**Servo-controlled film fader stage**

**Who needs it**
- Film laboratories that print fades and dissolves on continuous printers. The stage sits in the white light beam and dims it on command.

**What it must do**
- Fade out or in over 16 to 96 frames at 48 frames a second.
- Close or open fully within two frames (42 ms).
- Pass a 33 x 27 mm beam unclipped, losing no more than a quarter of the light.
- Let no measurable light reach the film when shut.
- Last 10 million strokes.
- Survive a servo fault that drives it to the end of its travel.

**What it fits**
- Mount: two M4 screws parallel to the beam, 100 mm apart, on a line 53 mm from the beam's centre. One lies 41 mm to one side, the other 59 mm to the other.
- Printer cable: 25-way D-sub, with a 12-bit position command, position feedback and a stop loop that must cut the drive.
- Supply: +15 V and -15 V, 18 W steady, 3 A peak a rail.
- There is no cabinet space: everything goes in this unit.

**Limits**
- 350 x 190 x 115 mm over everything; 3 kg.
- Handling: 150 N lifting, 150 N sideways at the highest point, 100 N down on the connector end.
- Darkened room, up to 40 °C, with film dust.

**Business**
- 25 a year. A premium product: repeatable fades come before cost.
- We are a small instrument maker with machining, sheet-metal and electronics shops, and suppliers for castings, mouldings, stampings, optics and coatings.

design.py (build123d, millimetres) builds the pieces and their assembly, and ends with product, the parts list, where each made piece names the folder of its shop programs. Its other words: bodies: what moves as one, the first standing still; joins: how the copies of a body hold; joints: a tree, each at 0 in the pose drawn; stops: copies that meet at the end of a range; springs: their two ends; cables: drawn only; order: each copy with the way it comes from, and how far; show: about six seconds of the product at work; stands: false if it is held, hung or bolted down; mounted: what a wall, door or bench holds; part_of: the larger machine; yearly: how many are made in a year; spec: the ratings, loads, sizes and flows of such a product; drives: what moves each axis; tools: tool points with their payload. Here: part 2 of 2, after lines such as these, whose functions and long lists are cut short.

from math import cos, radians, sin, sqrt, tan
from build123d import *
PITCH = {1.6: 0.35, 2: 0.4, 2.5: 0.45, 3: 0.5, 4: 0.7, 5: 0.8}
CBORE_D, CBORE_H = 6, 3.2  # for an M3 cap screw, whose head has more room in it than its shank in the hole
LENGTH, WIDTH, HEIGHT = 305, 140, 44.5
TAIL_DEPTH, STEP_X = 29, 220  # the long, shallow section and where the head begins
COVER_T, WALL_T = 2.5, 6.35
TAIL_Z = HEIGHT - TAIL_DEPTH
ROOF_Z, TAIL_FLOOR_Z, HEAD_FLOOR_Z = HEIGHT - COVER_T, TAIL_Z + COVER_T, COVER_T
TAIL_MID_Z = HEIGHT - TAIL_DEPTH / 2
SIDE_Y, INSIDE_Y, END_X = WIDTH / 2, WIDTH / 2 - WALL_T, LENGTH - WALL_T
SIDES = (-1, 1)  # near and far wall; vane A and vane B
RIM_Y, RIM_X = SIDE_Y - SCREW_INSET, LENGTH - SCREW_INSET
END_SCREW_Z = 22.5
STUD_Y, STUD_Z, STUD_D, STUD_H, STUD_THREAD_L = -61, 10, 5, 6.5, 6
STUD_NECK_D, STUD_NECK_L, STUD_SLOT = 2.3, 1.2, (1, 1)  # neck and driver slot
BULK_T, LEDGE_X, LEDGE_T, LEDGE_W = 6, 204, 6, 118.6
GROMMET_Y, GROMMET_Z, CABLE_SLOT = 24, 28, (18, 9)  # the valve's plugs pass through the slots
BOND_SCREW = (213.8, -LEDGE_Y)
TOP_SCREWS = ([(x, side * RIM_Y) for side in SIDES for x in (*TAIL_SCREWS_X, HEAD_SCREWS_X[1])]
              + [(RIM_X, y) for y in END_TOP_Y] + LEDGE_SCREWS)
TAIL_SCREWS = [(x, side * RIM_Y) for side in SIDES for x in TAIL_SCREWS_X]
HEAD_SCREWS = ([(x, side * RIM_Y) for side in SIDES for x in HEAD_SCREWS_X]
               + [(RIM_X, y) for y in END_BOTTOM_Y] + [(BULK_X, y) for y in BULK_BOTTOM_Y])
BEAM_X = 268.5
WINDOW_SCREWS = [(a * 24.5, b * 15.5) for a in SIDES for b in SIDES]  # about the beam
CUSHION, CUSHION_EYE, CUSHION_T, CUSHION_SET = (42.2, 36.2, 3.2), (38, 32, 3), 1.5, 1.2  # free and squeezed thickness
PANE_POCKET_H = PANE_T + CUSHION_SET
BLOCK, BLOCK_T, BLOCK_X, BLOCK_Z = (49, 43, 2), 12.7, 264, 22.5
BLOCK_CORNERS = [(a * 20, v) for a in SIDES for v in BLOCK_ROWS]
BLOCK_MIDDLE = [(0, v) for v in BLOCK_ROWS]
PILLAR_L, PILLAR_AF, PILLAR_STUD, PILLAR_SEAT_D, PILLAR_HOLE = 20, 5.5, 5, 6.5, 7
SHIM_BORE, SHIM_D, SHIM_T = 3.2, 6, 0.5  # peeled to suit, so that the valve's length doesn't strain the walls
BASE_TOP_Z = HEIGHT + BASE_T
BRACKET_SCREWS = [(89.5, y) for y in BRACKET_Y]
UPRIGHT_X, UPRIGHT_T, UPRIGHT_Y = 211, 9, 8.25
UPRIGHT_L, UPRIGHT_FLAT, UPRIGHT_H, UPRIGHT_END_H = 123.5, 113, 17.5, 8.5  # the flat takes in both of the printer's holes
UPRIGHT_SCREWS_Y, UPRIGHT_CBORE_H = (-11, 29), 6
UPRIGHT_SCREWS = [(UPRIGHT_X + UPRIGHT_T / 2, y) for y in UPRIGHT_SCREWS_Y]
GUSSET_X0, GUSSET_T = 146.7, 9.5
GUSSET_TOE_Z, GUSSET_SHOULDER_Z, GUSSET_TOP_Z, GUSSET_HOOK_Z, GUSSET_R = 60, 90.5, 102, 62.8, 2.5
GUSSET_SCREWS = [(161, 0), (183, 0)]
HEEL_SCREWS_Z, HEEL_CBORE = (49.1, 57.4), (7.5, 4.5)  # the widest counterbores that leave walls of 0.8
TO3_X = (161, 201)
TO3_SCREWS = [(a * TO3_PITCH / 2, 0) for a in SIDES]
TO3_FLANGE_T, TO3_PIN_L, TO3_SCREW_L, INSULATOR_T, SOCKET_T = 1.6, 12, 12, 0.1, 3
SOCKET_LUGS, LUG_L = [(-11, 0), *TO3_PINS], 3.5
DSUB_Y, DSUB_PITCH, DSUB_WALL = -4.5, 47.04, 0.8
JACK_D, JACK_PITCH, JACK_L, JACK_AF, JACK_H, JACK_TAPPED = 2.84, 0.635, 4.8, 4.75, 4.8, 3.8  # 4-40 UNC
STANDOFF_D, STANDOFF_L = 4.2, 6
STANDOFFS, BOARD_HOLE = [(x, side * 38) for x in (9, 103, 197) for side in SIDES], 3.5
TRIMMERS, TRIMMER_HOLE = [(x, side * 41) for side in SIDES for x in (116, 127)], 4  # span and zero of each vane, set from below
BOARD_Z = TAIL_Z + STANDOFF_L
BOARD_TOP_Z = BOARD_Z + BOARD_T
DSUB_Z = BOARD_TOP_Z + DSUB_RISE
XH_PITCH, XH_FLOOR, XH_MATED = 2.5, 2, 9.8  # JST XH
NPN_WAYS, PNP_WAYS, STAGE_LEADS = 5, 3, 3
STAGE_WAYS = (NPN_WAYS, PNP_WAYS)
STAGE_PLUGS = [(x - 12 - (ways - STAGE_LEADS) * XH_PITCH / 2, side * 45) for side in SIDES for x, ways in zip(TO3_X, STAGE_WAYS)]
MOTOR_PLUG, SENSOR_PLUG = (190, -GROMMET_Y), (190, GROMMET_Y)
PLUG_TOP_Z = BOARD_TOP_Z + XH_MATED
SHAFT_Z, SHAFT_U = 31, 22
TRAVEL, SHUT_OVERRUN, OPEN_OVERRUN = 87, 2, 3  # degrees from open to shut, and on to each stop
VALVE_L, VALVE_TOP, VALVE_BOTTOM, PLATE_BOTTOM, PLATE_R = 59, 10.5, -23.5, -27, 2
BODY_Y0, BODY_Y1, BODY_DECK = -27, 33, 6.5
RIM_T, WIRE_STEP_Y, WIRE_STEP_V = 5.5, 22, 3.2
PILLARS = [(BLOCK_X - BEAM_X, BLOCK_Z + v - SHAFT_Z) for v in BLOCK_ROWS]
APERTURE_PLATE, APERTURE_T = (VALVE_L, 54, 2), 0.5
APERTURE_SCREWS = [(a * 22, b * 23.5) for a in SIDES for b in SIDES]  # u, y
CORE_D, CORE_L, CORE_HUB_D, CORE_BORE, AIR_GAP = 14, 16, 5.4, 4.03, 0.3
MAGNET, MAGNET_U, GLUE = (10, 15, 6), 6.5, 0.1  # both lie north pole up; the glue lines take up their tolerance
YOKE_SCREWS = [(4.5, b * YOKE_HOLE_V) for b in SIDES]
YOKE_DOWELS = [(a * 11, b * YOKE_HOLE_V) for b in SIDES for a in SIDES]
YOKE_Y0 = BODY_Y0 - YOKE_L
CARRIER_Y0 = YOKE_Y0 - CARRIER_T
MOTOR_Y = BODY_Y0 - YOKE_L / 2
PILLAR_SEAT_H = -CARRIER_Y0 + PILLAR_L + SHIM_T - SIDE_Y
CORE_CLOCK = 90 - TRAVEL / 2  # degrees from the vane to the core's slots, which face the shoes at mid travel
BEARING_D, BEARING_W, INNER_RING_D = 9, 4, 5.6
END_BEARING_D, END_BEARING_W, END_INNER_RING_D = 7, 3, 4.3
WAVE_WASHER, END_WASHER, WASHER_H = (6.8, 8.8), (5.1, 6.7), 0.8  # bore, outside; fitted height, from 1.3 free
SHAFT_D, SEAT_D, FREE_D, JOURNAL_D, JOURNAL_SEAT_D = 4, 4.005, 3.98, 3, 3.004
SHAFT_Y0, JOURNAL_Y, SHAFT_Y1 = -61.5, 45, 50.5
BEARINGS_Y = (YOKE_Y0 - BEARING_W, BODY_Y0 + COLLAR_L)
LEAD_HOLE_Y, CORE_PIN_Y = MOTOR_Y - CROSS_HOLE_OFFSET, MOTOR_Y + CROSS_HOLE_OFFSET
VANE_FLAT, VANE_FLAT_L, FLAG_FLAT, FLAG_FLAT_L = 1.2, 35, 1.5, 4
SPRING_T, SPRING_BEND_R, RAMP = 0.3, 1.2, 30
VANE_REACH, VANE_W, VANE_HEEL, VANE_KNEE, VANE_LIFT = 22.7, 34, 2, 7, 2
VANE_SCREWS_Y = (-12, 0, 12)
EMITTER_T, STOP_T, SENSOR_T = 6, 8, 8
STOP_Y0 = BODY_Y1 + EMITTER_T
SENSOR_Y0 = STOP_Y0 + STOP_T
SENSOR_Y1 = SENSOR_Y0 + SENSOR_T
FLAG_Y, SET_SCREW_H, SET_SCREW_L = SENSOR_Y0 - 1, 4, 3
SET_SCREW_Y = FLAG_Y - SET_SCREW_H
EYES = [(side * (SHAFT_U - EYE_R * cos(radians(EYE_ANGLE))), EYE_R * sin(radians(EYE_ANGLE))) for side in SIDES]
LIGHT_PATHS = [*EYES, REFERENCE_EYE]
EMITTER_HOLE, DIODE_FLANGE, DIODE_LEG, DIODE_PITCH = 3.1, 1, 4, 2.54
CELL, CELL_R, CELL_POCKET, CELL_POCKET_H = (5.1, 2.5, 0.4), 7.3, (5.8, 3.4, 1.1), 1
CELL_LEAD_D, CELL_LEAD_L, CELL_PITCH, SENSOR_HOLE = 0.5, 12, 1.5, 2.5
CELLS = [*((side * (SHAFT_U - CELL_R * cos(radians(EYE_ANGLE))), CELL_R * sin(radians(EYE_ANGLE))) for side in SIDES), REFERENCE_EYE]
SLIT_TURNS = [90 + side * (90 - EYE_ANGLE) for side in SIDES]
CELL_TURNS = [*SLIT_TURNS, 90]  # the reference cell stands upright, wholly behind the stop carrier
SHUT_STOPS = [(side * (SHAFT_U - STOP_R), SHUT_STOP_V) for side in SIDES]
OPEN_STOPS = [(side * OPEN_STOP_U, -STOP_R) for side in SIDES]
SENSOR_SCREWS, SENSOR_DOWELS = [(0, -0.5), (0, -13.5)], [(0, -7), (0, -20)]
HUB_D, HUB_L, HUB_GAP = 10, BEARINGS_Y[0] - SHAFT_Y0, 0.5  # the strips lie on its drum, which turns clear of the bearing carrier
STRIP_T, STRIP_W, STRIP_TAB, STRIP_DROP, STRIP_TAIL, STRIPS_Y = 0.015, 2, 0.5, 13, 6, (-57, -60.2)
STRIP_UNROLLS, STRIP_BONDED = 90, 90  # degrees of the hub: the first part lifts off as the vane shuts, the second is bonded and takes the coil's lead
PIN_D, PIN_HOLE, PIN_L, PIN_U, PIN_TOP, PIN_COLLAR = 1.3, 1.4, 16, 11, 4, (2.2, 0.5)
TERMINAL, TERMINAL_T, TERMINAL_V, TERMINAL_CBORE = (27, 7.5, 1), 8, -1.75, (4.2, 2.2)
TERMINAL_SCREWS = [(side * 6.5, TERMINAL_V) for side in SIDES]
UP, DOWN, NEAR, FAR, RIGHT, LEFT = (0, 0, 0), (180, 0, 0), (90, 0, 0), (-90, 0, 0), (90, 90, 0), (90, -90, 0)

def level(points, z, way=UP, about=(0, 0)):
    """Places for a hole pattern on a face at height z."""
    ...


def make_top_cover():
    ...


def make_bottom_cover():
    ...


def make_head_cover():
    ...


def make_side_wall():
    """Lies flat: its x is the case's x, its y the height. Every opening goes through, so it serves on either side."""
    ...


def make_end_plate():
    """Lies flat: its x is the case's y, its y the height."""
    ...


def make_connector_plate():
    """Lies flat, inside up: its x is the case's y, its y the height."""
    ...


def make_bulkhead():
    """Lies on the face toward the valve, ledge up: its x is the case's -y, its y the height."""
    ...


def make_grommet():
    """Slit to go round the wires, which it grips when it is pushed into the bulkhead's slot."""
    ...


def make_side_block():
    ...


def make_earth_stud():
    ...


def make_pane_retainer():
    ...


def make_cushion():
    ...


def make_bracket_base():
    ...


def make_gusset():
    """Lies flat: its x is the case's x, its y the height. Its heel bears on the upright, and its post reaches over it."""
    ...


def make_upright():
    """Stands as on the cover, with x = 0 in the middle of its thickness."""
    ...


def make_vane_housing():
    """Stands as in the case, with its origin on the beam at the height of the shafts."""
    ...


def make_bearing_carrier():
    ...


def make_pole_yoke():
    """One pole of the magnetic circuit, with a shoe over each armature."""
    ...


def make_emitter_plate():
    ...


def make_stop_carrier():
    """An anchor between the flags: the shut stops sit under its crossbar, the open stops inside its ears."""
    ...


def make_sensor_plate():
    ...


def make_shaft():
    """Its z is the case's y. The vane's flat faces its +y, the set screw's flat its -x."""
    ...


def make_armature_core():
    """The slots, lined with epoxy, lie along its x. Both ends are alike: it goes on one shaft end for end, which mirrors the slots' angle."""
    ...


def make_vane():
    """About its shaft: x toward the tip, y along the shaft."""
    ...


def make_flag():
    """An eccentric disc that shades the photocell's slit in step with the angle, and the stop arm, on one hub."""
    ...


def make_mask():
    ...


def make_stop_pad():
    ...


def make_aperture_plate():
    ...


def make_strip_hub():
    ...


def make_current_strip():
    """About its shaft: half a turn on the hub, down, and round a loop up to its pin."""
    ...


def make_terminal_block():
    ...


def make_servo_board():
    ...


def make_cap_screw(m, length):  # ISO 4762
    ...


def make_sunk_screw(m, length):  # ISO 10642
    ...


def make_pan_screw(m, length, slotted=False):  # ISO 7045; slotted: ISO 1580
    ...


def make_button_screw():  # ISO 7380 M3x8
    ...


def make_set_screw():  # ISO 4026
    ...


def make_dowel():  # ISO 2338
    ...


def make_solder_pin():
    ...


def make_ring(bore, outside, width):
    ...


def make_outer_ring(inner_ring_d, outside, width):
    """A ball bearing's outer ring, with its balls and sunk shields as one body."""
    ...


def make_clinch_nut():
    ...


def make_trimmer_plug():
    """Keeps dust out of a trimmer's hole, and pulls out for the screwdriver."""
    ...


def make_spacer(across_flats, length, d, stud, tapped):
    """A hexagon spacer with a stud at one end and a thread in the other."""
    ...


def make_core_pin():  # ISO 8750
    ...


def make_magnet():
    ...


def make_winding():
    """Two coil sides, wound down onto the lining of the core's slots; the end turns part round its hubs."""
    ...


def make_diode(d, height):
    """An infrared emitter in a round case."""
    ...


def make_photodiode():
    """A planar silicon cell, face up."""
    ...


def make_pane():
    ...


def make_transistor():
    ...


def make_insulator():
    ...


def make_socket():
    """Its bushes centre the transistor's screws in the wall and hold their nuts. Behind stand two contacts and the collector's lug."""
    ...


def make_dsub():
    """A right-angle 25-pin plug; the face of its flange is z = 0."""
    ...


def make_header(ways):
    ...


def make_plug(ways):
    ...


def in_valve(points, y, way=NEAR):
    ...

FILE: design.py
def on_walls(xs, z, out=0, pattern=((0, 0),)):
    """Places that face outward, out from the outside of the near wall and then of the far one."""
    return [Location((x + u, side * (SIDE_Y + out), z + v), way) for side, way in zip(SIDES, (NEAR, FAR)) for x in xs for u, v in pattern]


def on_rotors(y, way=FAR, x=0):
    return [rotor * Location((x, y, 0), way) for rotor in ROTORS]


ROTORS = [Location((BEAM_X + side * SHAFT_U, 0, SHAFT_Z), (0, 90 + side * (90 - TRAVEL), 0)) for side in SIDES]
ARMATURES = [rotor * Location((0, MOTOR_Y, 0), way) * Rot(Z=CORE_CLOCK) for rotor, way in zip(ROTORS, (FAR, NEAR))]
BEARINGS = [rotor * Location((0, y, 0), FAR) for rotor in ROTORS for y in BEARINGS_Y]
GLAZING = [Location((BEAM_X, 0, ROOF_Z)), Location((BEAM_X, 0, HEAD_FLOOR_Z), DOWN)]
STOP_PADS = [place for points, way in ((SHUT_STOPS, UP), (OPEN_STOPS[:1], (0, -90, 0)), (OPEN_STOPS[1:], (0, 90, 0)))
             for place in in_valve(points, STOP_Y0 + STOP_T / 2, way)]
PHOTODIODES = [place * Rot(Z=turn) for place, turn in zip(in_valve(CELLS, SENSOR_Y0 + CELL_POCKET_H), CELL_TURNS)]
STAGE_SOCKETS = level(STAGE_PLUGS, BOARD_TOP_Z)
MOTOR_SOCKET, SENSOR_SOCKET = level([MOTOR_PLUG, SENSOR_PLUG], BOARD_TOP_Z, (0, 0, 90))


# ================================================================ Harness
POWER_WIRE, SIGNAL_WIRE, COIL_WIRE = 1, 0.8, 0.35  # outside diameters: AWG 24 and AWG 28 in PTFE, and the winding's own wire in a polyimide sleeve


def wire(d, colour, path, body="case"):
    """A wire along straight runs between the corners of path, bent at 3.2 diameters' radius."""
    points = [Vector(point) for point in path]
    ways = [(b - a).normalized() for a, b in zip(points, points[1:])]
    through = [(points[0], ways[0])]
    for corner, before, after in zip(points[1:], ways, ways[1:]):
        cut = 3.2 * d * tan(radians(before.get_angle(after) / 2))
        through += [(corner - before * cut, before), (corner + after * cut, after)]
    through.append((points[-1], ways[-1]))
    return {"d": d, "finish": colour, "through": [[body, list(point), list(way)] for point, way in through]}


def contact(socket, ways, pin):
    """Where the wire leaves a plug's contact, counted from 1."""
    return (socket * Pos((pin - (ways + 1) / 2) * XH_PITCH, 0, XH_MATED)).position


def stage_wires():
    """The first lead of each plug goes to the collector's lug, the second to the socket's lower contact, the third to its upper one."""
    wires, crest, lug_y = [], ROOF_Z - 1.8, INSIDE_Y - SOCKET_T - LUG_L
    for k, socket in enumerate(STAGE_SOCKETS):
        side, ways = SIDES[k // 2], STAGE_WAYS[k % 2]
        for pin, ((u, v), colour) in enumerate(zip(SOCKET_LUGS, ("red", "yellow", "blue")), ways - STAGE_LEADS + 1):
            start, x, z = contact(socket, ways, pin), TO3_X[k % 2] + u, TAIL_MID_Z + v
            if pin == ways:
                tail = [(x, side * (lug_y + 1), crest), (x, side * (lug_y + 1), z + 1)]
            else:
                tail = [(x, side * (lug_y - 4), crest - 2), (x, side * (lug_y - 4), z), (x, side * lug_y, z)]
            wires.append(wire(POWER_WIRE, f"{colour} plastic", [start, (start.X, start.Y, tail[0][2]), *tail]))
    return wires


def to_board(start, lane, end, z):
    """From the valve across to a grommet, through it at height z, and over into the plug's contact end."""
    x, crest = STEP_X + BULK_T + 5.5 + lane, PLUG_TOP_Z + 4
    rise_x = LEDGE_X - 3 + z - GROMMET_Z
    y = end.Y + 0.72 * (GROMMET_Y * (1 if end.Y > 0 else -1) - end.Y)
    return [(x, start[1], start[2]), (x, y, z), (rise_x, y, z), (rise_x, end.Y, crest), (end.X, end.Y, crest), end]


def motor_wires():
    wires = []
    for k, (side, y) in enumerate((side, y) for side in SIDES for y in STRIPS_Y):
        x, crest = BEAM_X + side * PIN_U, ROOF_Z - 1.8 + 0.6 * side
        path = [(x, y, SHAFT_Z + PIN_TOP), (x, y, crest)]
        path += to_board(path[-1], 1.2 * (3 - k), contact(MOTOR_SOCKET, 4, 4 - k), GROMMET_Z + 0.6 * SIDES[k % 2])
        wires.append(wire(POWER_WIRE, ("red plastic", "black plastic")[k % 2], path))
    return wires


def sensor_wires():
    """Pins 1 and 2 feed the three emitters in series."""
    legs, z = sorted(BEAM_X + u + side * DIODE_PITCH / 2 for u, _ in LIGHT_PATHS for side in SIDES), SHAFT_Z + EYES[0][1]
    tip_y, lead_y = BODY_Y1 - DIODE_FLANGE - DIODE_LEG, SENSOR_Y0 + CELL_POCKET_H + CELL_LEAD_L
    leads = sorted(((cell * Pos(0, side * CELL_PITCH / 2)).position - (0, 0, CELL_LEAD_D / 2) for cell in PHOTODIODES for side in SIDES), key=lambda lead: lead.X)
    wires = [wire(SIGNAL_WIRE, "orange plastic", [(a, tip_y, z), (a, tip_y - 2.8, z), (b, tip_y - 2.8, z), (b, tip_y, z)]) for a, b in (legs[1:3], legs[3:5])]
    for pin, x, y in ((1, legs[5], tip_y - 4.9), (2, legs[0], tip_y - 3.8)):
        run = to_board((x, y, z), 2 * (pin - 1), contact(SENSOR_SOCKET, 6, pin), GROMMET_Z + 0.6 * SIDES[pin % 2])[1:]
        wires.append(wire(SIGNAL_WIRE, "orange plastic", [(x, tip_y, z), (x, y, z), (BEAM_X - VALVE_L / 2 - 2, y, z), *run]))
    for a, b, y in ((leads[1], leads[2], lead_y - 2.7), (leads[4], leads[2], lead_y - 1.8)):
        wires.append(wire(SIGNAL_WIRE, "grey plastic", [(a.X, y, a.Z), (a.X, y, z - 5), (b.X, y, z - 5), (b.X, y, b.Z)]))
    for k, (lead, colour) in enumerate(((leads[0], "white"), (leads[1], "grey"), (leads[3], "violet"), (leads[5], "green"))):
        y, low = lead_y - 0.6 - 1.2 * (k < 2), GROMMET_Z + 0.6 * SIDES[(k + 1) % 2]
        path = [(lead.X, y, lead.Z), (lead.X, y, low)]
        wires.append(wire(SIGNAL_WIRE, f"{colour} plastic", path + to_board(path[-1], 3 - k, contact(SENSOR_SOCKET, 6, 3 + k), low)))
    return wires


def coil_leads():
    """Each winding's two ends go in by the cross hole, out of the hollow shaft and back onto the strips, in the middle of their bonded part.

    Sleeved against the holes' edges and varnished fast, they turn with the shaft.
    """
    wires, turn_y = [], SHAFT_Y0 - 1.2
    for side, rotor, body in zip(SIDES, ROTORS, ("vane A", "vane B")):
        for way, strip_y in zip(SIDES, STRIPS_Y):
            start, inside = [(rotor * Pos(0, LEAD_HOLE_Y, side * way * r)).position for r in (CORE_HUB_D / 2 + 0.3, 0.3)]
            angle = radians(STRIP_UNROLLS + STRIP_BONDED / 2 - 5 * way)
            over, joint = [rotor.position + Vector(side * cos(angle), 0, sin(angle)) * (HUB_D / 2 + STRIP_T + lift) for lift in (1.2, 0)]
            path = [start, inside, (inside.X, turn_y, inside.Z), over + (0, turn_y, 0), over + (0, strip_y, 0), joint + (0, strip_y, 0)]
            wires.append(wire(COIL_WIRE, "#b0601c plastic", path, body))
    return wires


if __name__ == "__main__":
    side_wall, side_block, retainer, cushion, pane = make_side_wall(), make_side_block(), make_pane_retainer(), make_cushion(), make_pane()
    yoke, magnet, shaft, core, winding = make_pole_yoke(), make_magnet(), make_shaft(), make_armature_core(), make_winding()
    vane, flag, mask, stop_pad, core_pin = make_vane(), make_flag(), make_mask(), make_stop_pad(), make_core_pin()
    hub, strip, grommet, clinch_nut = make_strip_hub(), make_current_strip(), make_grommet(), make_clinch_nut()
    inner_ring, outer_ring = make_ring(SHAFT_D, INNER_RING_D, BEARING_W), make_outer_ring(INNER_RING_D, BEARING_D, BEARING_W)
    end_inner_ring, end_outer_ring = make_ring(JOURNAL_D, END_INNER_RING_D, END_BEARING_W), make_outer_ring(END_INNER_RING_D, END_BEARING_D, END_BEARING_W)
    wave_washer, end_washer = make_ring(*WAVE_WASHER, WASHER_H), make_ring(*END_WASHER, WASHER_H)
    transistor, insulator, socket = make_transistor(), make_insulator(), make_socket()
    header, plug, wide_header, wide_plug = make_header(PNP_WAYS), make_plug(PNP_WAYS), make_header(NPN_WAYS), make_plug(NPN_WAYS)
    emitter, photocell, dowel, solder_pin = make_diode(3, 5.16), make_photodiode(), make_dowel(), make_solder_pin()
    pillar, jack_screw = make_spacer(PILLAR_AF, PILLAR_L, 3, PILLAR_STUD, 7), make_spacer(JACK_AF, JACK_H, JACK_D, JACK_L, JACK_TAPPED)
    standoff, shim, set_screw = make_ring(3, STANDOFF_D, STANDOFF_L), make_ring(SHIM_BORE, SHIM_D, SHIM_T), make_set_screw()
    trimmer_plug = make_trimmer_plug()
    cover_screw, window_screw, gusset_screw = make_sunk_screw(2.5, 8), make_sunk_screw(2.5, 6), make_sunk_screw(4, 16)
    block_screw, short_screw, bracket_screw = make_cap_screw(2.5, 18), make_cap_screw(3, 12), make_cap_screw(5, 12)
    upright_screw, sensor_screw, yoke_screw = make_cap_screw(3, 20), make_cap_screw(3, 25), make_cap_screw(3, 30)
    terminal_screw, vane_screw, aperture_screw = make_cap_screw(2, 10), make_pan_screw(1.6, 3), make_pan_screw(2, 4)
    board_screw, transistor_screw, heel_screw = make_pan_screw(3, 6), make_pan_screw(3, TO3_SCREW_L, slotted=True), make_cap_screw(4, 12)

    assembly = Compound(children=[
        Location((0, 0, ROOF_Z)) * make_top_cover(),  # Top cover-1
        Location((0, 0, TAIL_FLOOR_Z), DOWN) * make_bottom_cover(),  # Bottom cover-1
        Location((0, 0, HEAD_FLOOR_Z), DOWN) * make_head_cover(),  # Head cover-1
        *[Location((0, y, 0), NEAR) * side_wall for y in (-INSIDE_Y, SIDE_Y)],  # Side wall
        Location((END_X, 0, 0), RIGHT) * make_end_plate(),  # End plate-1
        Location((0, 0, 0), RIGHT) * make_connector_plate(),  # Connector plate-1
        Location((STEP_X + BULK_T, 0, 0), LEFT) * make_bulkhead(),  # Bulkhead-1
        *[Location((STEP_X, side * GROMMET_Y, GROMMET_Z), RIGHT) * grommet for side in SIDES],  # Grommet
        *[place * side_block for place in on_walls([BLOCK_X], BLOCK_Z)],  # Side block
        Location((LENGTH, STUD_Y, STUD_Z), RIGHT) * make_earth_stud(),  # Earth stud-1
        *[place * cover_screw for place in level(TOP_SCREWS, HEIGHT)],  # Top screw
        *[place * cover_screw for place in level(TAIL_SCREWS, TAIL_Z, DOWN)],  # Bottom screw
        *[place * cover_screw for place in level(HEAD_SCREWS, 0, DOWN)],  # Head screw
        *[Location((0, side * RIM_Y, TAIL_MID_Z), LEFT) * cover_screw for side in SIDES],  # Plate screw
        *[Location((LENGTH, side * RIM_Y, END_SCREW_Z), RIGHT) * short_screw for side in SIDES],  # End screw
        *[place * block_screw for place in on_walls([BLOCK_X], BLOCK_Z, BLOCK_T, BLOCK_CORNERS)],  # Block screw
        *[place * short_screw for place in on_walls([BLOCK_X], BLOCK_Z, BLOCK_T, BLOCK_MIDDLE)],  # Pillar screw
        Location((*BOND_SCREW, HEIGHT)) * make_button_screw(),  # Bonding screw-1

        *[place * retainer for place in GLAZING],  # Pane retainer
        *[place * Pos(Z=-PANE_POCKET_H) * pane for place in GLAZING],  # Pane
        *[place * Pos(Z=-CUSHION_T) * cushion for place in GLAZING],  # Cushion
        *[place * Pos(x, y, COVER_T) * window_screw for place in GLAZING for x, y in WINDOW_SCREWS],  # Window screw

        Location((0, 0, HEIGHT)) * make_bracket_base(),  # Bracket base-1
        Location((0, GUSSET_T / 2, 0), NEAR) * make_gusset(),  # Gusset-1
        Location((UPRIGHT_X + UPRIGHT_T / 2, 0, HEIGHT)) * make_upright(),  # Upright-1
        *[place * gusset_screw for place in level(GUSSET_SCREWS, HEIGHT, DOWN)],  # Gusset screw
        *[Location((UPRIGHT_X + UPRIGHT_T - HEEL_CBORE[1], 0, z), RIGHT) * heel_screw for z in HEEL_SCREWS_Z],  # Heel screw
        *[place * bracket_screw for place in level(BRACKET_SCREWS, BASE_TOP_Z)],  # Bracket screw
        *[place * clinch_nut for place in level(BRACKET_SCREWS, ROOF_Z, DOWN)],  # Clinch nut
        *[place * upright_screw for place in level(UPRIGHT_SCREWS, HEIGHT + UPRIGHT_H - UPRIGHT_CBORE_H)],  # Upright screw

        Location((BEAM_X, 0, SHAFT_Z)) * make_vane_housing(),  # Vane housing-1
        Location((BEAM_X, BODY_Y0, SHAFT_Z), NEAR) * yoke,  # Pole yoke-1
        Location((BEAM_X, YOKE_Y0, SHAFT_Z), FAR) * yoke,  # Pole yoke-2
        *[Location((BEAM_X + side * MAGNET_U, BODY_Y0 - MAGNET[1] / 2, SHAFT_Z)) * magnet for side in SIDES],  # Stator magnet
        Location((BEAM_X, YOKE_Y0, SHAFT_Z), NEAR) * make_bearing_carrier(),  # Bearing carrier-1
        Location((BEAM_X, STOP_Y0, SHAFT_Z), NEAR) * make_emitter_plate(),  # Emitter plate-1
        Location((BEAM_X, SENSOR_Y0, SHAFT_Z), NEAR) * make_stop_carrier(),  # Stop carrier-1
        Location((BEAM_X, SENSOR_Y1, SHAFT_Z), NEAR) * make_sensor_plate(),  # Sensor plate-1
        Location((BEAM_X, 0, SHAFT_Z + VALVE_BOTTOM), DOWN) * make_aperture_plate(),  # Aperture plate-1
        *[place * dowel for place in in_valve(YOKE_DOWELS, BODY_Y0 + RIM_T) + in_valve(SENSOR_DOWELS, SENSOR_Y1)],  # Dowel
        *[place * yoke_screw for place in in_valve(YOKE_SCREWS, CARRIER_Y0 + CBORE_H)],  # Yoke screw
        *[place * sensor_screw for place in in_valve(SENSOR_SCREWS, SENSOR_Y1 - CBORE_H, FAR)],  # Stack screw
        *[place * aperture_screw for place in level(APERTURE_SCREWS, SHAFT_Z + VALVE_BOTTOM - APERTURE_T, DOWN, (BEAM_X, 0))],  # Aperture screw
        *[place * pillar for place in in_valve(PILLARS, CARRIER_Y0) + in_valve(PILLARS, SENSOR_Y1, FAR)],  # Pillar
        *[place * shim for place in on_walls([BLOCK_X], BLOCK_Z, PILLAR_SEAT_H - SHIM_T, BLOCK_MIDDLE)],  # Shim

        *[place * shaft for place in on_rotors(0)],  # Shaft
        *[place * core for place in ARMATURES],  # Armature core
        *[place * core_pin for place in on_rotors(CORE_PIN_Y, UP)],  # Core pin
        *[place * winding for place in ARMATURES],  # Winding
        *[place * inner_ring for place in BEARINGS],  # Inner ring
        *[place * outer_ring for place in BEARINGS],  # Outer ring
        *[place * wave_washer for place in on_rotors(BEARINGS_Y[1] + BEARING_W)],  # Wave washer
        *[place * end_inner_ring for place in on_rotors(SENSOR_Y0)],  # End inner ring
        *[place * end_outer_ring for place in on_rotors(SENSOR_Y0)],  # End outer ring
        *[place * end_washer for place in on_rotors(SENSOR_Y0 + END_BEARING_W)],  # End wave washer
        *[rotor * vane for rotor in ROTORS],  # Vane

        *[rotor * Location((0, y, -VANE_FLAT - SPRING_T), DOWN) * vane_screw for rotor in ROTORS for y in VANE_SCREWS_Y],  # Vane screw
        *[place * flag for place in on_rotors(FLAG_Y, NEAR)],  # Flag
        *[place * set_screw for place in on_rotors(SET_SCREW_Y, LEFT, -FLAG_FLAT - SET_SCREW_L)],  # Set screw
        *[place * hub for place in on_rotors(SHAFT_Y0)],  # Strip hub

        *[Location((BEAM_X + side * SHAFT_U, y, SHAFT_Z), (90, 90 - side * 90, 0)) * strip for side in SIDES for y in STRIPS_Y],  # Current strip
        Location((BEAM_X, CARRIER_Y0, SHAFT_Z), NEAR) * make_terminal_block(),  # Terminal block-1
        *[Location((BEAM_X + side * PIN_U, y, SHAFT_Z + PIN_TOP), DOWN) * solder_pin for side in SIDES for y in STRIPS_Y],  # Solder pin
        *[place * terminal_screw for place in in_valve(TERMINAL_SCREWS, CARRIER_Y0 - TERMINAL_T + TERMINAL_CBORE[1])],  # Terminal screw
        *[place * emitter for place in in_valve(LIGHT_PATHS, BODY_Y1 - DIODE_FLANGE, FAR)],  # Emitter
        *[place * photocell for place in PHOTODIODES],  # Photodiode
        *[Location((BEAM_X + side * SHAFT_U, SENSOR_Y0, SHAFT_Z), (90, 0, turn)) * mask for side, turn in zip(SIDES, SLIT_TURNS)],  # Mask
        *[place * stop_pad for place in STOP_PADS],  # Stop pad

        Location((0, 0, BOARD_Z)) * make_servo_board(),  # Servo board-1
        *[place * standoff for place in level(STANDOFFS, TAIL_Z)],  # Standoff
        *[place * trimmer_plug for place in level(TRIMMERS, TAIL_Z, DOWN)],  # Trimmer plug
        *[place * board_screw for place in level(STANDOFFS, BOARD_TOP_Z)],  # Board screw
        Location((DSUB_WALL, DSUB_Y, DSUB_Z), LEFT) * make_dsub(),  # Connector-1
        *[Location((0, DSUB_Y + side * DSUB_PITCH / 2, DSUB_Z), LEFT) * jack_screw for side in SIDES],  # Jack screw
        *[place * wide_header for place in STAGE_SOCKETS[::2]],  # Wide stage header
        *[place * wide_plug for place in STAGE_SOCKETS[::2]],  # Wide stage plug
        *[place * header for place in STAGE_SOCKETS[1::2]],  # Stage header
        *[place * plug for place in STAGE_SOCKETS[1::2]],  # Stage plug
        MOTOR_SOCKET * make_header(4),  # Drive header-1
        MOTOR_SOCKET * make_plug(4),  # Drive plug-1
        SENSOR_SOCKET * make_header(6),  # Feedback header-1
        SENSOR_SOCKET * make_plug(6),  # Feedback plug-1
        # The far wall carries the output pair of vane B
        *[place * transistor for place in on_walls(TO3_X[:1], TAIL_MID_Z, INSULATOR_T)],  # NPN transistor
        *[place * transistor for place in on_walls(TO3_X[1:], TAIL_MID_Z, INSULATOR_T)],  # PNP transistor
        *[place * Rot(Z=180 * k) * insulator for k, place in enumerate(on_walls(TO3_X, TAIL_MID_Z))],  # Insulator
        *[place * socket for place in on_walls(TO3_X, TAIL_MID_Z, -WALL_T)],  # Socket
        *[place * transistor_screw for place in on_walls(TO3_X, TAIL_MID_Z, INSULATOR_T + TO3_FLANGE_T, TO3_SCREWS)],  # Flange screw
    ])


# ================================================================ Product
def copies(name, *numbers):
    """copies("Pin", 3) is Pin-1 to Pin-3; copies("Pin", 4, 6) is Pin-4 to Pin-6."""
    return [f"{name}-{k}" for k in range(numbers[0] if len(numbers) > 1 else 1, numbers[-1] + 1)]


def made(name, material="aluminium 6061-T6", finish="#211f1e anodised aluminium", **more):
    return {name: {"folder": name.lower().replace(" ", "_"), "material": material, "finish": finish, **more}}


def bought(name, what, finish=None, **more):
    return {name: {"bought": what, **({"finish": finish} if finish else {}), **more}}


def thread(male, d, z0, z1, x=0, pitch=None):
    return {"male": male, "d": d, "pitch": pitch or PITCH[d], "from": [x, 0, z0], "to": [x, 0, z1]}


def put(names, way=None, travel=30, **more):
    return {"put": [names] if isinstance(names, str) else names, **({"from": list(way), "travel": travel} if way else {}), **more}


def group(name, *steps):
    return {"group": name, "steps": list(steps)}


ABOVE, BELOW, FRONT, BEHIND, TAIL, HEAD = (0, 0, 1), (0, 0, -1), (0, -1, 0), (0, 1, 0), (-1, 0, 0), (1, 0, 0)
BLACK_STEEL, PLUM = "blackened steel", "#302829 anodised aluminium"
TRANSISTORS = ["NPN transistor-1", "PNP transistor-1", "NPN transistor-2", "PNP transistor-2"]
PLUGS = [*zip(copies("Wide stage plug", 2), copies("Wide stage header", 2)), *zip(copies("Stage plug", 2), copies("Stage header", 2)),
         ("Drive plug-1", "Drive header-1"), ("Feedback plug-1", "Feedback header-1")]


def rotor_copies(n):
    return [*(f"{name}-{n}" for name in ("Shaft", "Armature core", "Core pin", "Winding", "Vane", "Flag", "Set screw", "End inner ring", "Strip hub")),
            *copies("Inner ring", 2 * n - 1, 2 * n), *copies("Vane screw", 3 * n - 2, 3 * n)]


def rotor_steps(n):
    return [group(f"rotor {n}", put(f"Shaft-{n}"), put(f"Armature core-{n}", FRONT, 40), put(f"Core pin-{n}", Plane(ROTORS[n - 1]).z_dir, 15),
                  put(f"Winding-{n}", in_place="wound"),
                  put([f"Inner ring-{2 * n - 1}", f"Outer ring-{2 * n - 1}"], FRONT), put([f"Inner ring-{2 * n}", f"Outer ring-{2 * n}"], BEHIND, 90)),
            put(f"@rotor {n}", FRONT, 120)]


def vane_steps(n):
    frame = Plane(ROTORS[n - 1])
    return [put(f"Vane-{n}", frame.x_dir), put(copies("Vane screw", 3 * n - 2, 3 * n), -frame.z_dir, 60)]


def flag_steps(n):
    return [put(f"Flag-{n}", BEHIND), put(f"Set screw-{n}", -Plane(ROTORS[n - 1]).x_dir), put([f"End inner ring-{n}", f"End outer ring-{n}"], BEHIND)]


def wall_steps(n, outside, inside):
    pair = (2 * n - 1, 2 * n)
    return [group(f"wall {n}", put(f"Side wall-{n}"), put(copies("Socket", *pair), inside), *(put(name, outside) for name in copies("Insulator", *pair)),
                  put(TRANSISTORS[2 * n - 2:2 * n], outside), put(copies("Flange screw", 4 * n - 3, 4 * n), outside),
                  put(f"Side block-{n}", outside), put(copies("Block screw", 4 * n - 3, 4 * n), outside), put(copies("Shim", *pair), inside)),
            put(f"@wall {n}", outside, 40), put(copies("Pillar screw", *pair), outside)]


def window_steps(n, outside, inside):
    return [group(f"window {n}", put(f"Pane retainer-{n}"), put(f"Pane-{n}", outside), put(f"Cushion-{n}", outside)),
            put(f"@window {n}", inside), put(copies("Window screw", 4 * n - 3, 4 * n), outside)]


product = {
    "name": "Servo-controlled film printer fader",
    "yearly": 25,
    "part_of": "film printer",
    "stands": False,
    "mounted": ["Upright-1"],
    "pieces": {
        **made("Top cover", finish=PLUM), **made("Bottom cover"), **made("Head cover"), **made("Side wall"), **made("End plate"),
        **made("Connector plate"), **made("Bulkhead"), **made("Side block", finish=PLUM), **made("Pane retainer"),
        **made("Bracket base"), **made("Gusset"), **made("Upright"),
        **made("Earth stud", "brass C360", "brass", threads=[thread(True, 3, -STUD_NECK_L, -STUD_THREAD_L)]),
        **made("Cushion", "silicone", "black rubber"), **made("Stop pad", "rubber NBR", "black rubber"), **made("Grommet", "rubber NBR", "black rubber"),
        **made("Vane housing"), **made("Bearing carrier"), **made("Emitter plate"), **made("Stop carrier"), **made("Sensor plate"), **made("Flag"),
        **made("Pole yoke", "mild steel S235", "nickel"),
        **made("Armature core", "free-cutting steel 11SMnPb30", BLACK_STEEL),
        **made("Shaft", "stainless steel 430", "stainless steel"),
        **made("Vane", "stainless spring steel 301", BLACK_STEEL), **made("Mask", "stainless steel 304", BLACK_STEEL),
        **made("Aperture plate", "stainless steel 304", BLACK_STEEL),
        **made("Current strip", "phosphor bronze", "phosphor bronze", flexible=True),
        **made("Strip hub", "phenolic laminate", "#7a4a26 plastic"), **made("Terminal block", "phenolic laminate", "#7a4a26 plastic"),
        **made("Servo board", "FR4", "green plastic"),
        **bought("Top screw", "ISO10642 M2.5x8", BLACK_STEEL), **bought("Bottom screw", "ISO10642 M2.5x8", BLACK_STEEL),
        **bought("Head screw", "ISO10642 M2.5x8", BLACK_STEEL), **bought("Plate screw", "ISO10642 M2.5x8", BLACK_STEEL),
        **bought("Window screw", "ISO10642 M2.5x6", BLACK_STEEL), **bought("Gusset screw", "ISO10642 M4x16", BLACK_STEEL),
        **bought("End screw", "ISO4762 M3x12", BLACK_STEEL), **bought("Block screw", "ISO4762 M2.5x18", BLACK_STEEL),
        **bought("Pillar screw", "ISO4762 M3x12", "#5e4632 steel"), **bought("Upright screw", "ISO4762 M3x20", BLACK_STEEL),
        **bought("Bracket screw", "ISO4762 M5x12", "stainless steel"), **bought("Bonding screw", "ISO7380 M3x8", "stainless steel"),
        **bought("Yoke screw", "ISO4762 M3x30", "stainless steel"), **bought("Stack screw", "ISO4762 M3x25", BLACK_STEEL),
        **bought("Terminal screw", "ISO4762 M2x10"), **bought("Vane screw", "ISO7045 M1.6x3", BLACK_STEEL),
        **bought("Heel screw", "ISO4762 M4x12", BLACK_STEEL), **bought("Aperture screw", "ISO7045 M2x4", BLACK_STEEL),
        **bought("Board screw", "ISO7045 M3x6"), **bought("Set screw", "ISO4026 M2.5x3"), **bought("Dowel", "ISO2338 3x32"),
        **bought("Clinch nut", "CLINCH M5"), **bought("Standoff", "STANDOFF M3x6"),
        **bought("Trimmer plug", "rubber plug for a 4 mm hole in 2.5 mm plate", "black rubber", material="rubber NBR"),
        **bought("Inner ring", "BEARING 684"), **bought("Outer ring", "BEARING 684"),
        **bought("End inner ring", "BEARING 683"), **bought("End outer ring", "BEARING 683"),
        **bought("Wave washer", "bearing preload wave washer 6.8 x 8.8, free height 1.3, 5 N at 0.8", "stainless steel", material="stainless spring steel 301", grams=0.02),
        **bought("End wave washer", "bearing preload wave washer 5.1 x 6.7, free height 1.3, 4 N at 0.8", "stainless steel", material="stainless spring steel 301", grams=0.01),
        **bought("Core pin", "coiled spring pin ISO 8750 1.2 x 5", BLACK_STEEL, material="spring steel"),
        **bought("Flange screw", "slotted pan head screw ISO 1580 M3 x 12", "nickel", material="steel", threads=[thread(True, 3, 0, -TO3_SCREW_L)]),
        **bought("Pillar", "hexagon spacer M3 x 20, male-female", "stainless steel", material="stainless steel 303",
                 threads=[thread(True, 3, 0, -PILLAR_STUD), thread(False, 3, PILLAR_L, PILLAR_L - 7)]),
        **bought("Jack screw", "D-sub jack screw 4-40 UNC", "nickel", material="steel",
                 threads=[thread(True, JACK_D, 0, -JACK_L, pitch=JACK_PITCH), thread(False, JACK_D, JACK_H, JACK_H - JACK_TAPPED, pitch=JACK_PITCH)]),
        **bought("Pane", "borosilicate window 42 x 36 x 1.75, edges ground", "clear", material="glass", grams=5.9),
        **bought("Shim", "laminated shim washer 3.2 x 6 x 0.5, in layers of 0.05", "brass", material="brass C260"),
        **bought("Stator magnet", "samarium-cobalt block magnet 10 x 15 x 6", "nickel", material="steel", grams=7.6),
        # Only the wire is bought: the maker winds it into the core and varnishes it
        **bought("Winding", "armature winding, 130 turns of 0.224 mm enamelled copper wire, 4 ohm, 0.5 A", "copper", material="copper", grams=3.1),
        **bought("Solder pin", "tinned brass solder pin 1.3 x 16, with collar", "tin", material="brass C260"),
        **bought("Emitter", "infrared LED 3 mm, 880 nm, 1.4 V 20 mA 0.03 W", "clear", grams=0.15),
        **bought("Photodiode", "planar silicon photodiode 5.1 x 2.5, 10 mm2 active, with leads", "black plastic", grams=0.05),
        **bought("Connector", "D-sub 25-pin plug, right angle, 5 A a pin", "gold", grams=14,
                 threads=[thread(False, JACK_D, 0, -4, side * DSUB_PITCH / 2, JACK_PITCH) for side in SIDES]),
        **bought("NPN transistor", "MJ3001 Darlington transistor, TO-3, 80 V 10 A", "nickel", material="steel", grams=12),
        **bought("PNP transistor", "MJ2501 Darlington transistor, TO-3, 80 V 10 A", "nickel", material="steel", grams=12),
        **bought("Insulator", "TO-3 polyimide thermal pad", "#b0601c plastic", grams=0.1),
        **bought("Socket", "TO-3 transistor socket", "black plastic", material="PBT-GF30", grams=3,
                 threads=[thread(False, 3, 5, -SOCKET_T, x) for x, _ in TO3_SCREWS]),
        **bought("Stage header", "JST XH header, 3 pins, 3 A", "white plastic", grams=0.4), **bought("Stage plug", "JST XH plug, 3 pins, 3 A", "white plastic", grams=0.3),
        **bought("Wide stage header", "JST XH header, 5 pins, 3 A", "white plastic", grams=0.6),
        **bought("Wide stage plug", "JST XH plug, 5 pins, 3 A", "white plastic", grams=0.4),
        **bought("Drive header", "JST XH header, 4 pins, 3 A", "white plastic", grams=0.5), **bought("Drive plug", "JST XH plug, 4 pins, 3 A", "white plastic", grams=0.4),
        **bought("Feedback header", "JST XH header, 6 pins, 3 A", "white plastic", grams=0.7), **bought("Feedback plug", "JST XH plug, 6 pins, 3 A", "white plastic", grams=0.6),
    },
    "bodies": {"case": ["Vane housing-1"], "vane A": rotor_copies(1), "vane B": rotor_copies(2)},
    # Every screw on a rotor or in the valve is set with thread locker, which is not listed as a join
    "joins": [
        *([name, "Vane housing-1", "press"] for name in copies("Dowel", 6)),
        *([name, "Top cover-1", "press"] for name in copies("Clinch nut", 2)),
        *([name, "Bottom cover-1", "press"] for name in (*copies("Standoff", 6), *copies("Trimmer plug", 4))),
        *([name, "Bulkhead-1", "press"] for name in copies("Grommet", 2)),
        *([name, "Stop carrier-1", "glue"] for name in copies("Stop pad", 4)),
        *([name, "Terminal block-1", "glue"] for name in copies("Solder pin", 4)),
        *([magnet, yoke, "glue"] for magnet in copies("Stator magnet", 2) for yoke in copies("Pole yoke", 2)),
        *([f"Inner ring-{k}", f"Shaft-{(k + 1) // 2}", "press"] for k in range(1, 5)),
        *([f"Outer ring-{k}", "Bearing carrier-1", "glue"] for k in (1, 3)),
        *([f"{a}-{n}", f"{b}-{n}", how] for n in (1, 2) for a, b, how in (
            ("Armature core", "Shaft", "glue"), ("Winding", "Armature core", "glue"), ("Strip hub", "Shaft", "glue"),
            ("Core pin", "Shaft", "press"), ("End inner ring", "Shaft", "press"))),
        *([name, "Emitter plate-1", "glue"] for name in copies("Emitter", 3)),
        *([name, "Sensor plate-1", "glue"] for name in (*copies("Photodiode", 3), *copies("Mask", 2))),
        *([f"Current strip-{k}", f"Solder pin-{k}", "solder"] for k in range(1, 5)),
        ["Connector-1", "Servo board-1", "solder"],
        *([header, "Servo board-1", "solder"] for _, header in PLUGS),
        *([plug, header, "press"] for plug, header in PLUGS),
    ],
    "joints": [{"name": name, "type": "hinge", "on": "case", "moves": name, "at": [BEAM_X + side * SHAFT_U, 0, SHAFT_Z], "axis": [0, side, 0],
                "range": [-OPEN_OVERRUN, TRAVEL + SHUT_OVERRUN]} for name, side in zip(("vane A", "vane B"), SIDES)],
    "stops": [{"joint": name, "at": at, "between": [f"Flag-{n}", f"Stop pad-{n + pad}"]}
              for n, name in ((1, "vane A"), (2, "vane B")) for at, pad in ((TRAVEL + SHUT_OVERRUN, 0), (-OPEN_OVERRUN, 2))],
    # 0.016 N m an ampere: 0.5 A steady, 1.25 A peak; a full stroke settles in 35 ms
    "drives": [{"joint": name, "by": ["Pole yoke-1", f"Winding-{n}"], "rated": 0.008, "peak": 0.02, "speed": 2400, "brake": False}
               for n, name in ((1, "vane A"), (2, "vane B"))],
    "tools": [{"on": f"Vane-{n}", "at": list((rotor * Pos(VANE_REACH, 0, VANE_LIFT)).position), "payload_kg": 0} for n, rotor in enumerate(ROTORS, 1)],
    # The current strips are flexing leads, each soldered to its pin and bonded to a quarter turn of its hub.
    "springs": [{"copy": f"Current strip-{2 * n + k + 1}",
                 "from": ["case", [BEAM_X + side * (PIN_U + PIN_D / 2), y, SHAFT_Z - STRIP_DROP + STRIP_TAIL]],
                 "to": [name, [BEAM_X + side * SHAFT_U, y, SHAFT_Z + HUB_D / 2]]}
                for n, (name, side) in enumerate(zip(("vane A", "vane B"), SIDES)) for k, y in enumerate(STRIPS_Y)],
    # Rails, all from the printer through the D-sub, where the wiring ends:
    #   +15 V and -15 V, 1.2 A steady and 2.7 A peak each, fused on the board (F1, F2); +5 V, 0.1 A, from the board's regulator.
    # Motor A: driver U6D, near transistors (wide stage plug 1, stage plug 1), fuse F3, relay K1, drive plug pins 4 and 3, strips 1, 2, sense resistor R101.
    # Motor B: driver U7D, far transistors (wide stage plug 2, stage plug 2), fuse F4, relay K1, drive plug pins 2 and 1, strips 3, 4, sense resistor R102.
    # Stop: the printer's stop loop, fused by F5, feeds the coil of K1 through the D-sub; opening it disconnects both motors. No brake, no fan.
    # Cut-out: the board opens K1 when, for 60 ms, a vane is over 10 degrees from its command or its motor draws over 0.5 A (R101, R102),
    # and keeps it open until the loop is closed afresh.
    # Start: for 0.1 s after the loop closes the board holds both vanes open, so that vane A always shuts above vane B.
    # For that time the cut-out takes open as their command, whatever the printer asks for.
    "cables": [*stage_wires(), *motor_wires(), *sensor_wires(), *coil_leads()],
    "order": [
        put("Vane housing-1"), put(copies("Dowel", 4), FRONT), put(copies("Dowel", 5, 6), BEHIND),
        put(copies("Pole yoke", 2), FRONT, 40), put(copies("Wave washer", 2), FRONT, 40),
        *rotor_steps(2), *vane_steps(2), *rotor_steps(1), *vane_steps(1),
        put(copies("Stator magnet", 2), FRONT, 45), put("Bearing carrier-1", FRONT), put(copies("Yoke screw", 2), FRONT, 45),
        group("emitters", put("Emitter plate-1"), put(copies("Emitter", 3), FRONT)), put("@emitters", BEHIND),
        *flag_steps(2), *flag_steps(1),
        group("stops", put("Stop carrier-1"), put(copies("Stop pad", 4), BEHIND)), put("@stops", BEHIND),
        group("sensors", put("Sensor plate-1"), put(copies("Photodiode", 3), FRONT), put(copies("Mask", 2), FRONT),
              put(copies("End wave washer", 2), FRONT)),
        put("@sensors", BEHIND), put(copies("Stack screw", 2), BEHIND, 40),
        put(copies("Strip hub", 2), FRONT),
        group("terminals", put("Terminal block-1"), put(copies("Solder pin", 4), ABOVE)), put("@terminals", FRONT),
        put(copies("Terminal screw", 2), FRONT), put(["Current strip-1", "Current strip-3"], FRONT), put(["Current strip-2", "Current strip-4"], FRONT),
        put("Aperture plate-1", BELOW), put(copies("Aperture screw", 4), BELOW), put(copies("Pillar", 2), FRONT), put(copies("Pillar", 3, 4), BEHIND),
        *wall_steps(1, FRONT, BEHIND), *wall_steps(2, BEHIND, FRONT),
        put("End plate-1", HEAD), put(copies("End screw", 2), HEAD), put("Earth stud-1", HEAD),
        group("head floor", put("Head cover-1"), *window_steps(2, BELOW, ABOVE), put("Bulkhead-1", ABOVE), put(copies("Head screw", 8, 9), BELOW)),
        put("@head floor", BELOW, 60), put(copies("Head screw", 7), BELOW), put(copies("Grommet", 2), path=[[-25, 0, 0], [0, 0, 40]]),
        group("electronics", put("Bottom cover-1"), put(copies("Standoff", 6), BELOW),
              group("board", put("Servo board-1"), put(["Connector-1", *(header for _, header in PLUGS)], ABOVE)),
              put("@board", ABOVE), put(copies("Board screw", 6), ABOVE)),
        put("@electronics", BELOW, 50), put(copies("Bottom screw", 6), BELOW),
        put("Connector plate-1", TAIL), put(copies("Plate screw", 2), TAIL), put(copies("Jack screw", 2), TAIL),
        put([plug for plug, _ in PLUGS], ABOVE), put(copies("Trimmer plug", 4), BELOW),
        group("lid", put("Top cover-1"), put(copies("Clinch nut", 2), BELOW), *window_steps(1, ABOVE, BELOW)),
        put("@lid", ABOVE), put([*copies("Top screw", len(TOP_SCREWS)), "Bonding screw-1"], ABOVE),
        group("bracket", put("Bracket base-1"), put("Gusset-1", ABOVE), put(copies("Gusset screw", 2), BELOW),
              put("Upright-1", HEAD), put(copies("Heel screw", 2), HEAD)),
        put("@bracket", ABOVE), put([*copies("Upright screw", 2), *copies("Bracket screw", 2)], ABOVE),
    ],
    "show": [{"move": {"vane A": angle, "vane B": angle}, "seconds": frames / 48} for frames in (96, 48) for angle in (TRAVEL, 0)],
    "spec": {"size": [317, 171, 102], "grams": 2300, "volts": 30, "watts": 18,
             # A hand that lifts it by the gusset, knocks the gusset's post, or leans on the connector's end
             "loads": [{"on": "Gusset-1", "newtons": 150, "way": list(ABOVE)},
                       {"on": "Gusset-1", "newtons": 150, "way": list(BEHIND), "at": [UPRIGHT_X + UPRIGHT_T / 2, -GUSSET_T / 2, GUSSET_TOP_Z]},
                       {"on": "Connector plate-1", "newtons": 100, "way": list(BELOW)}]},
}
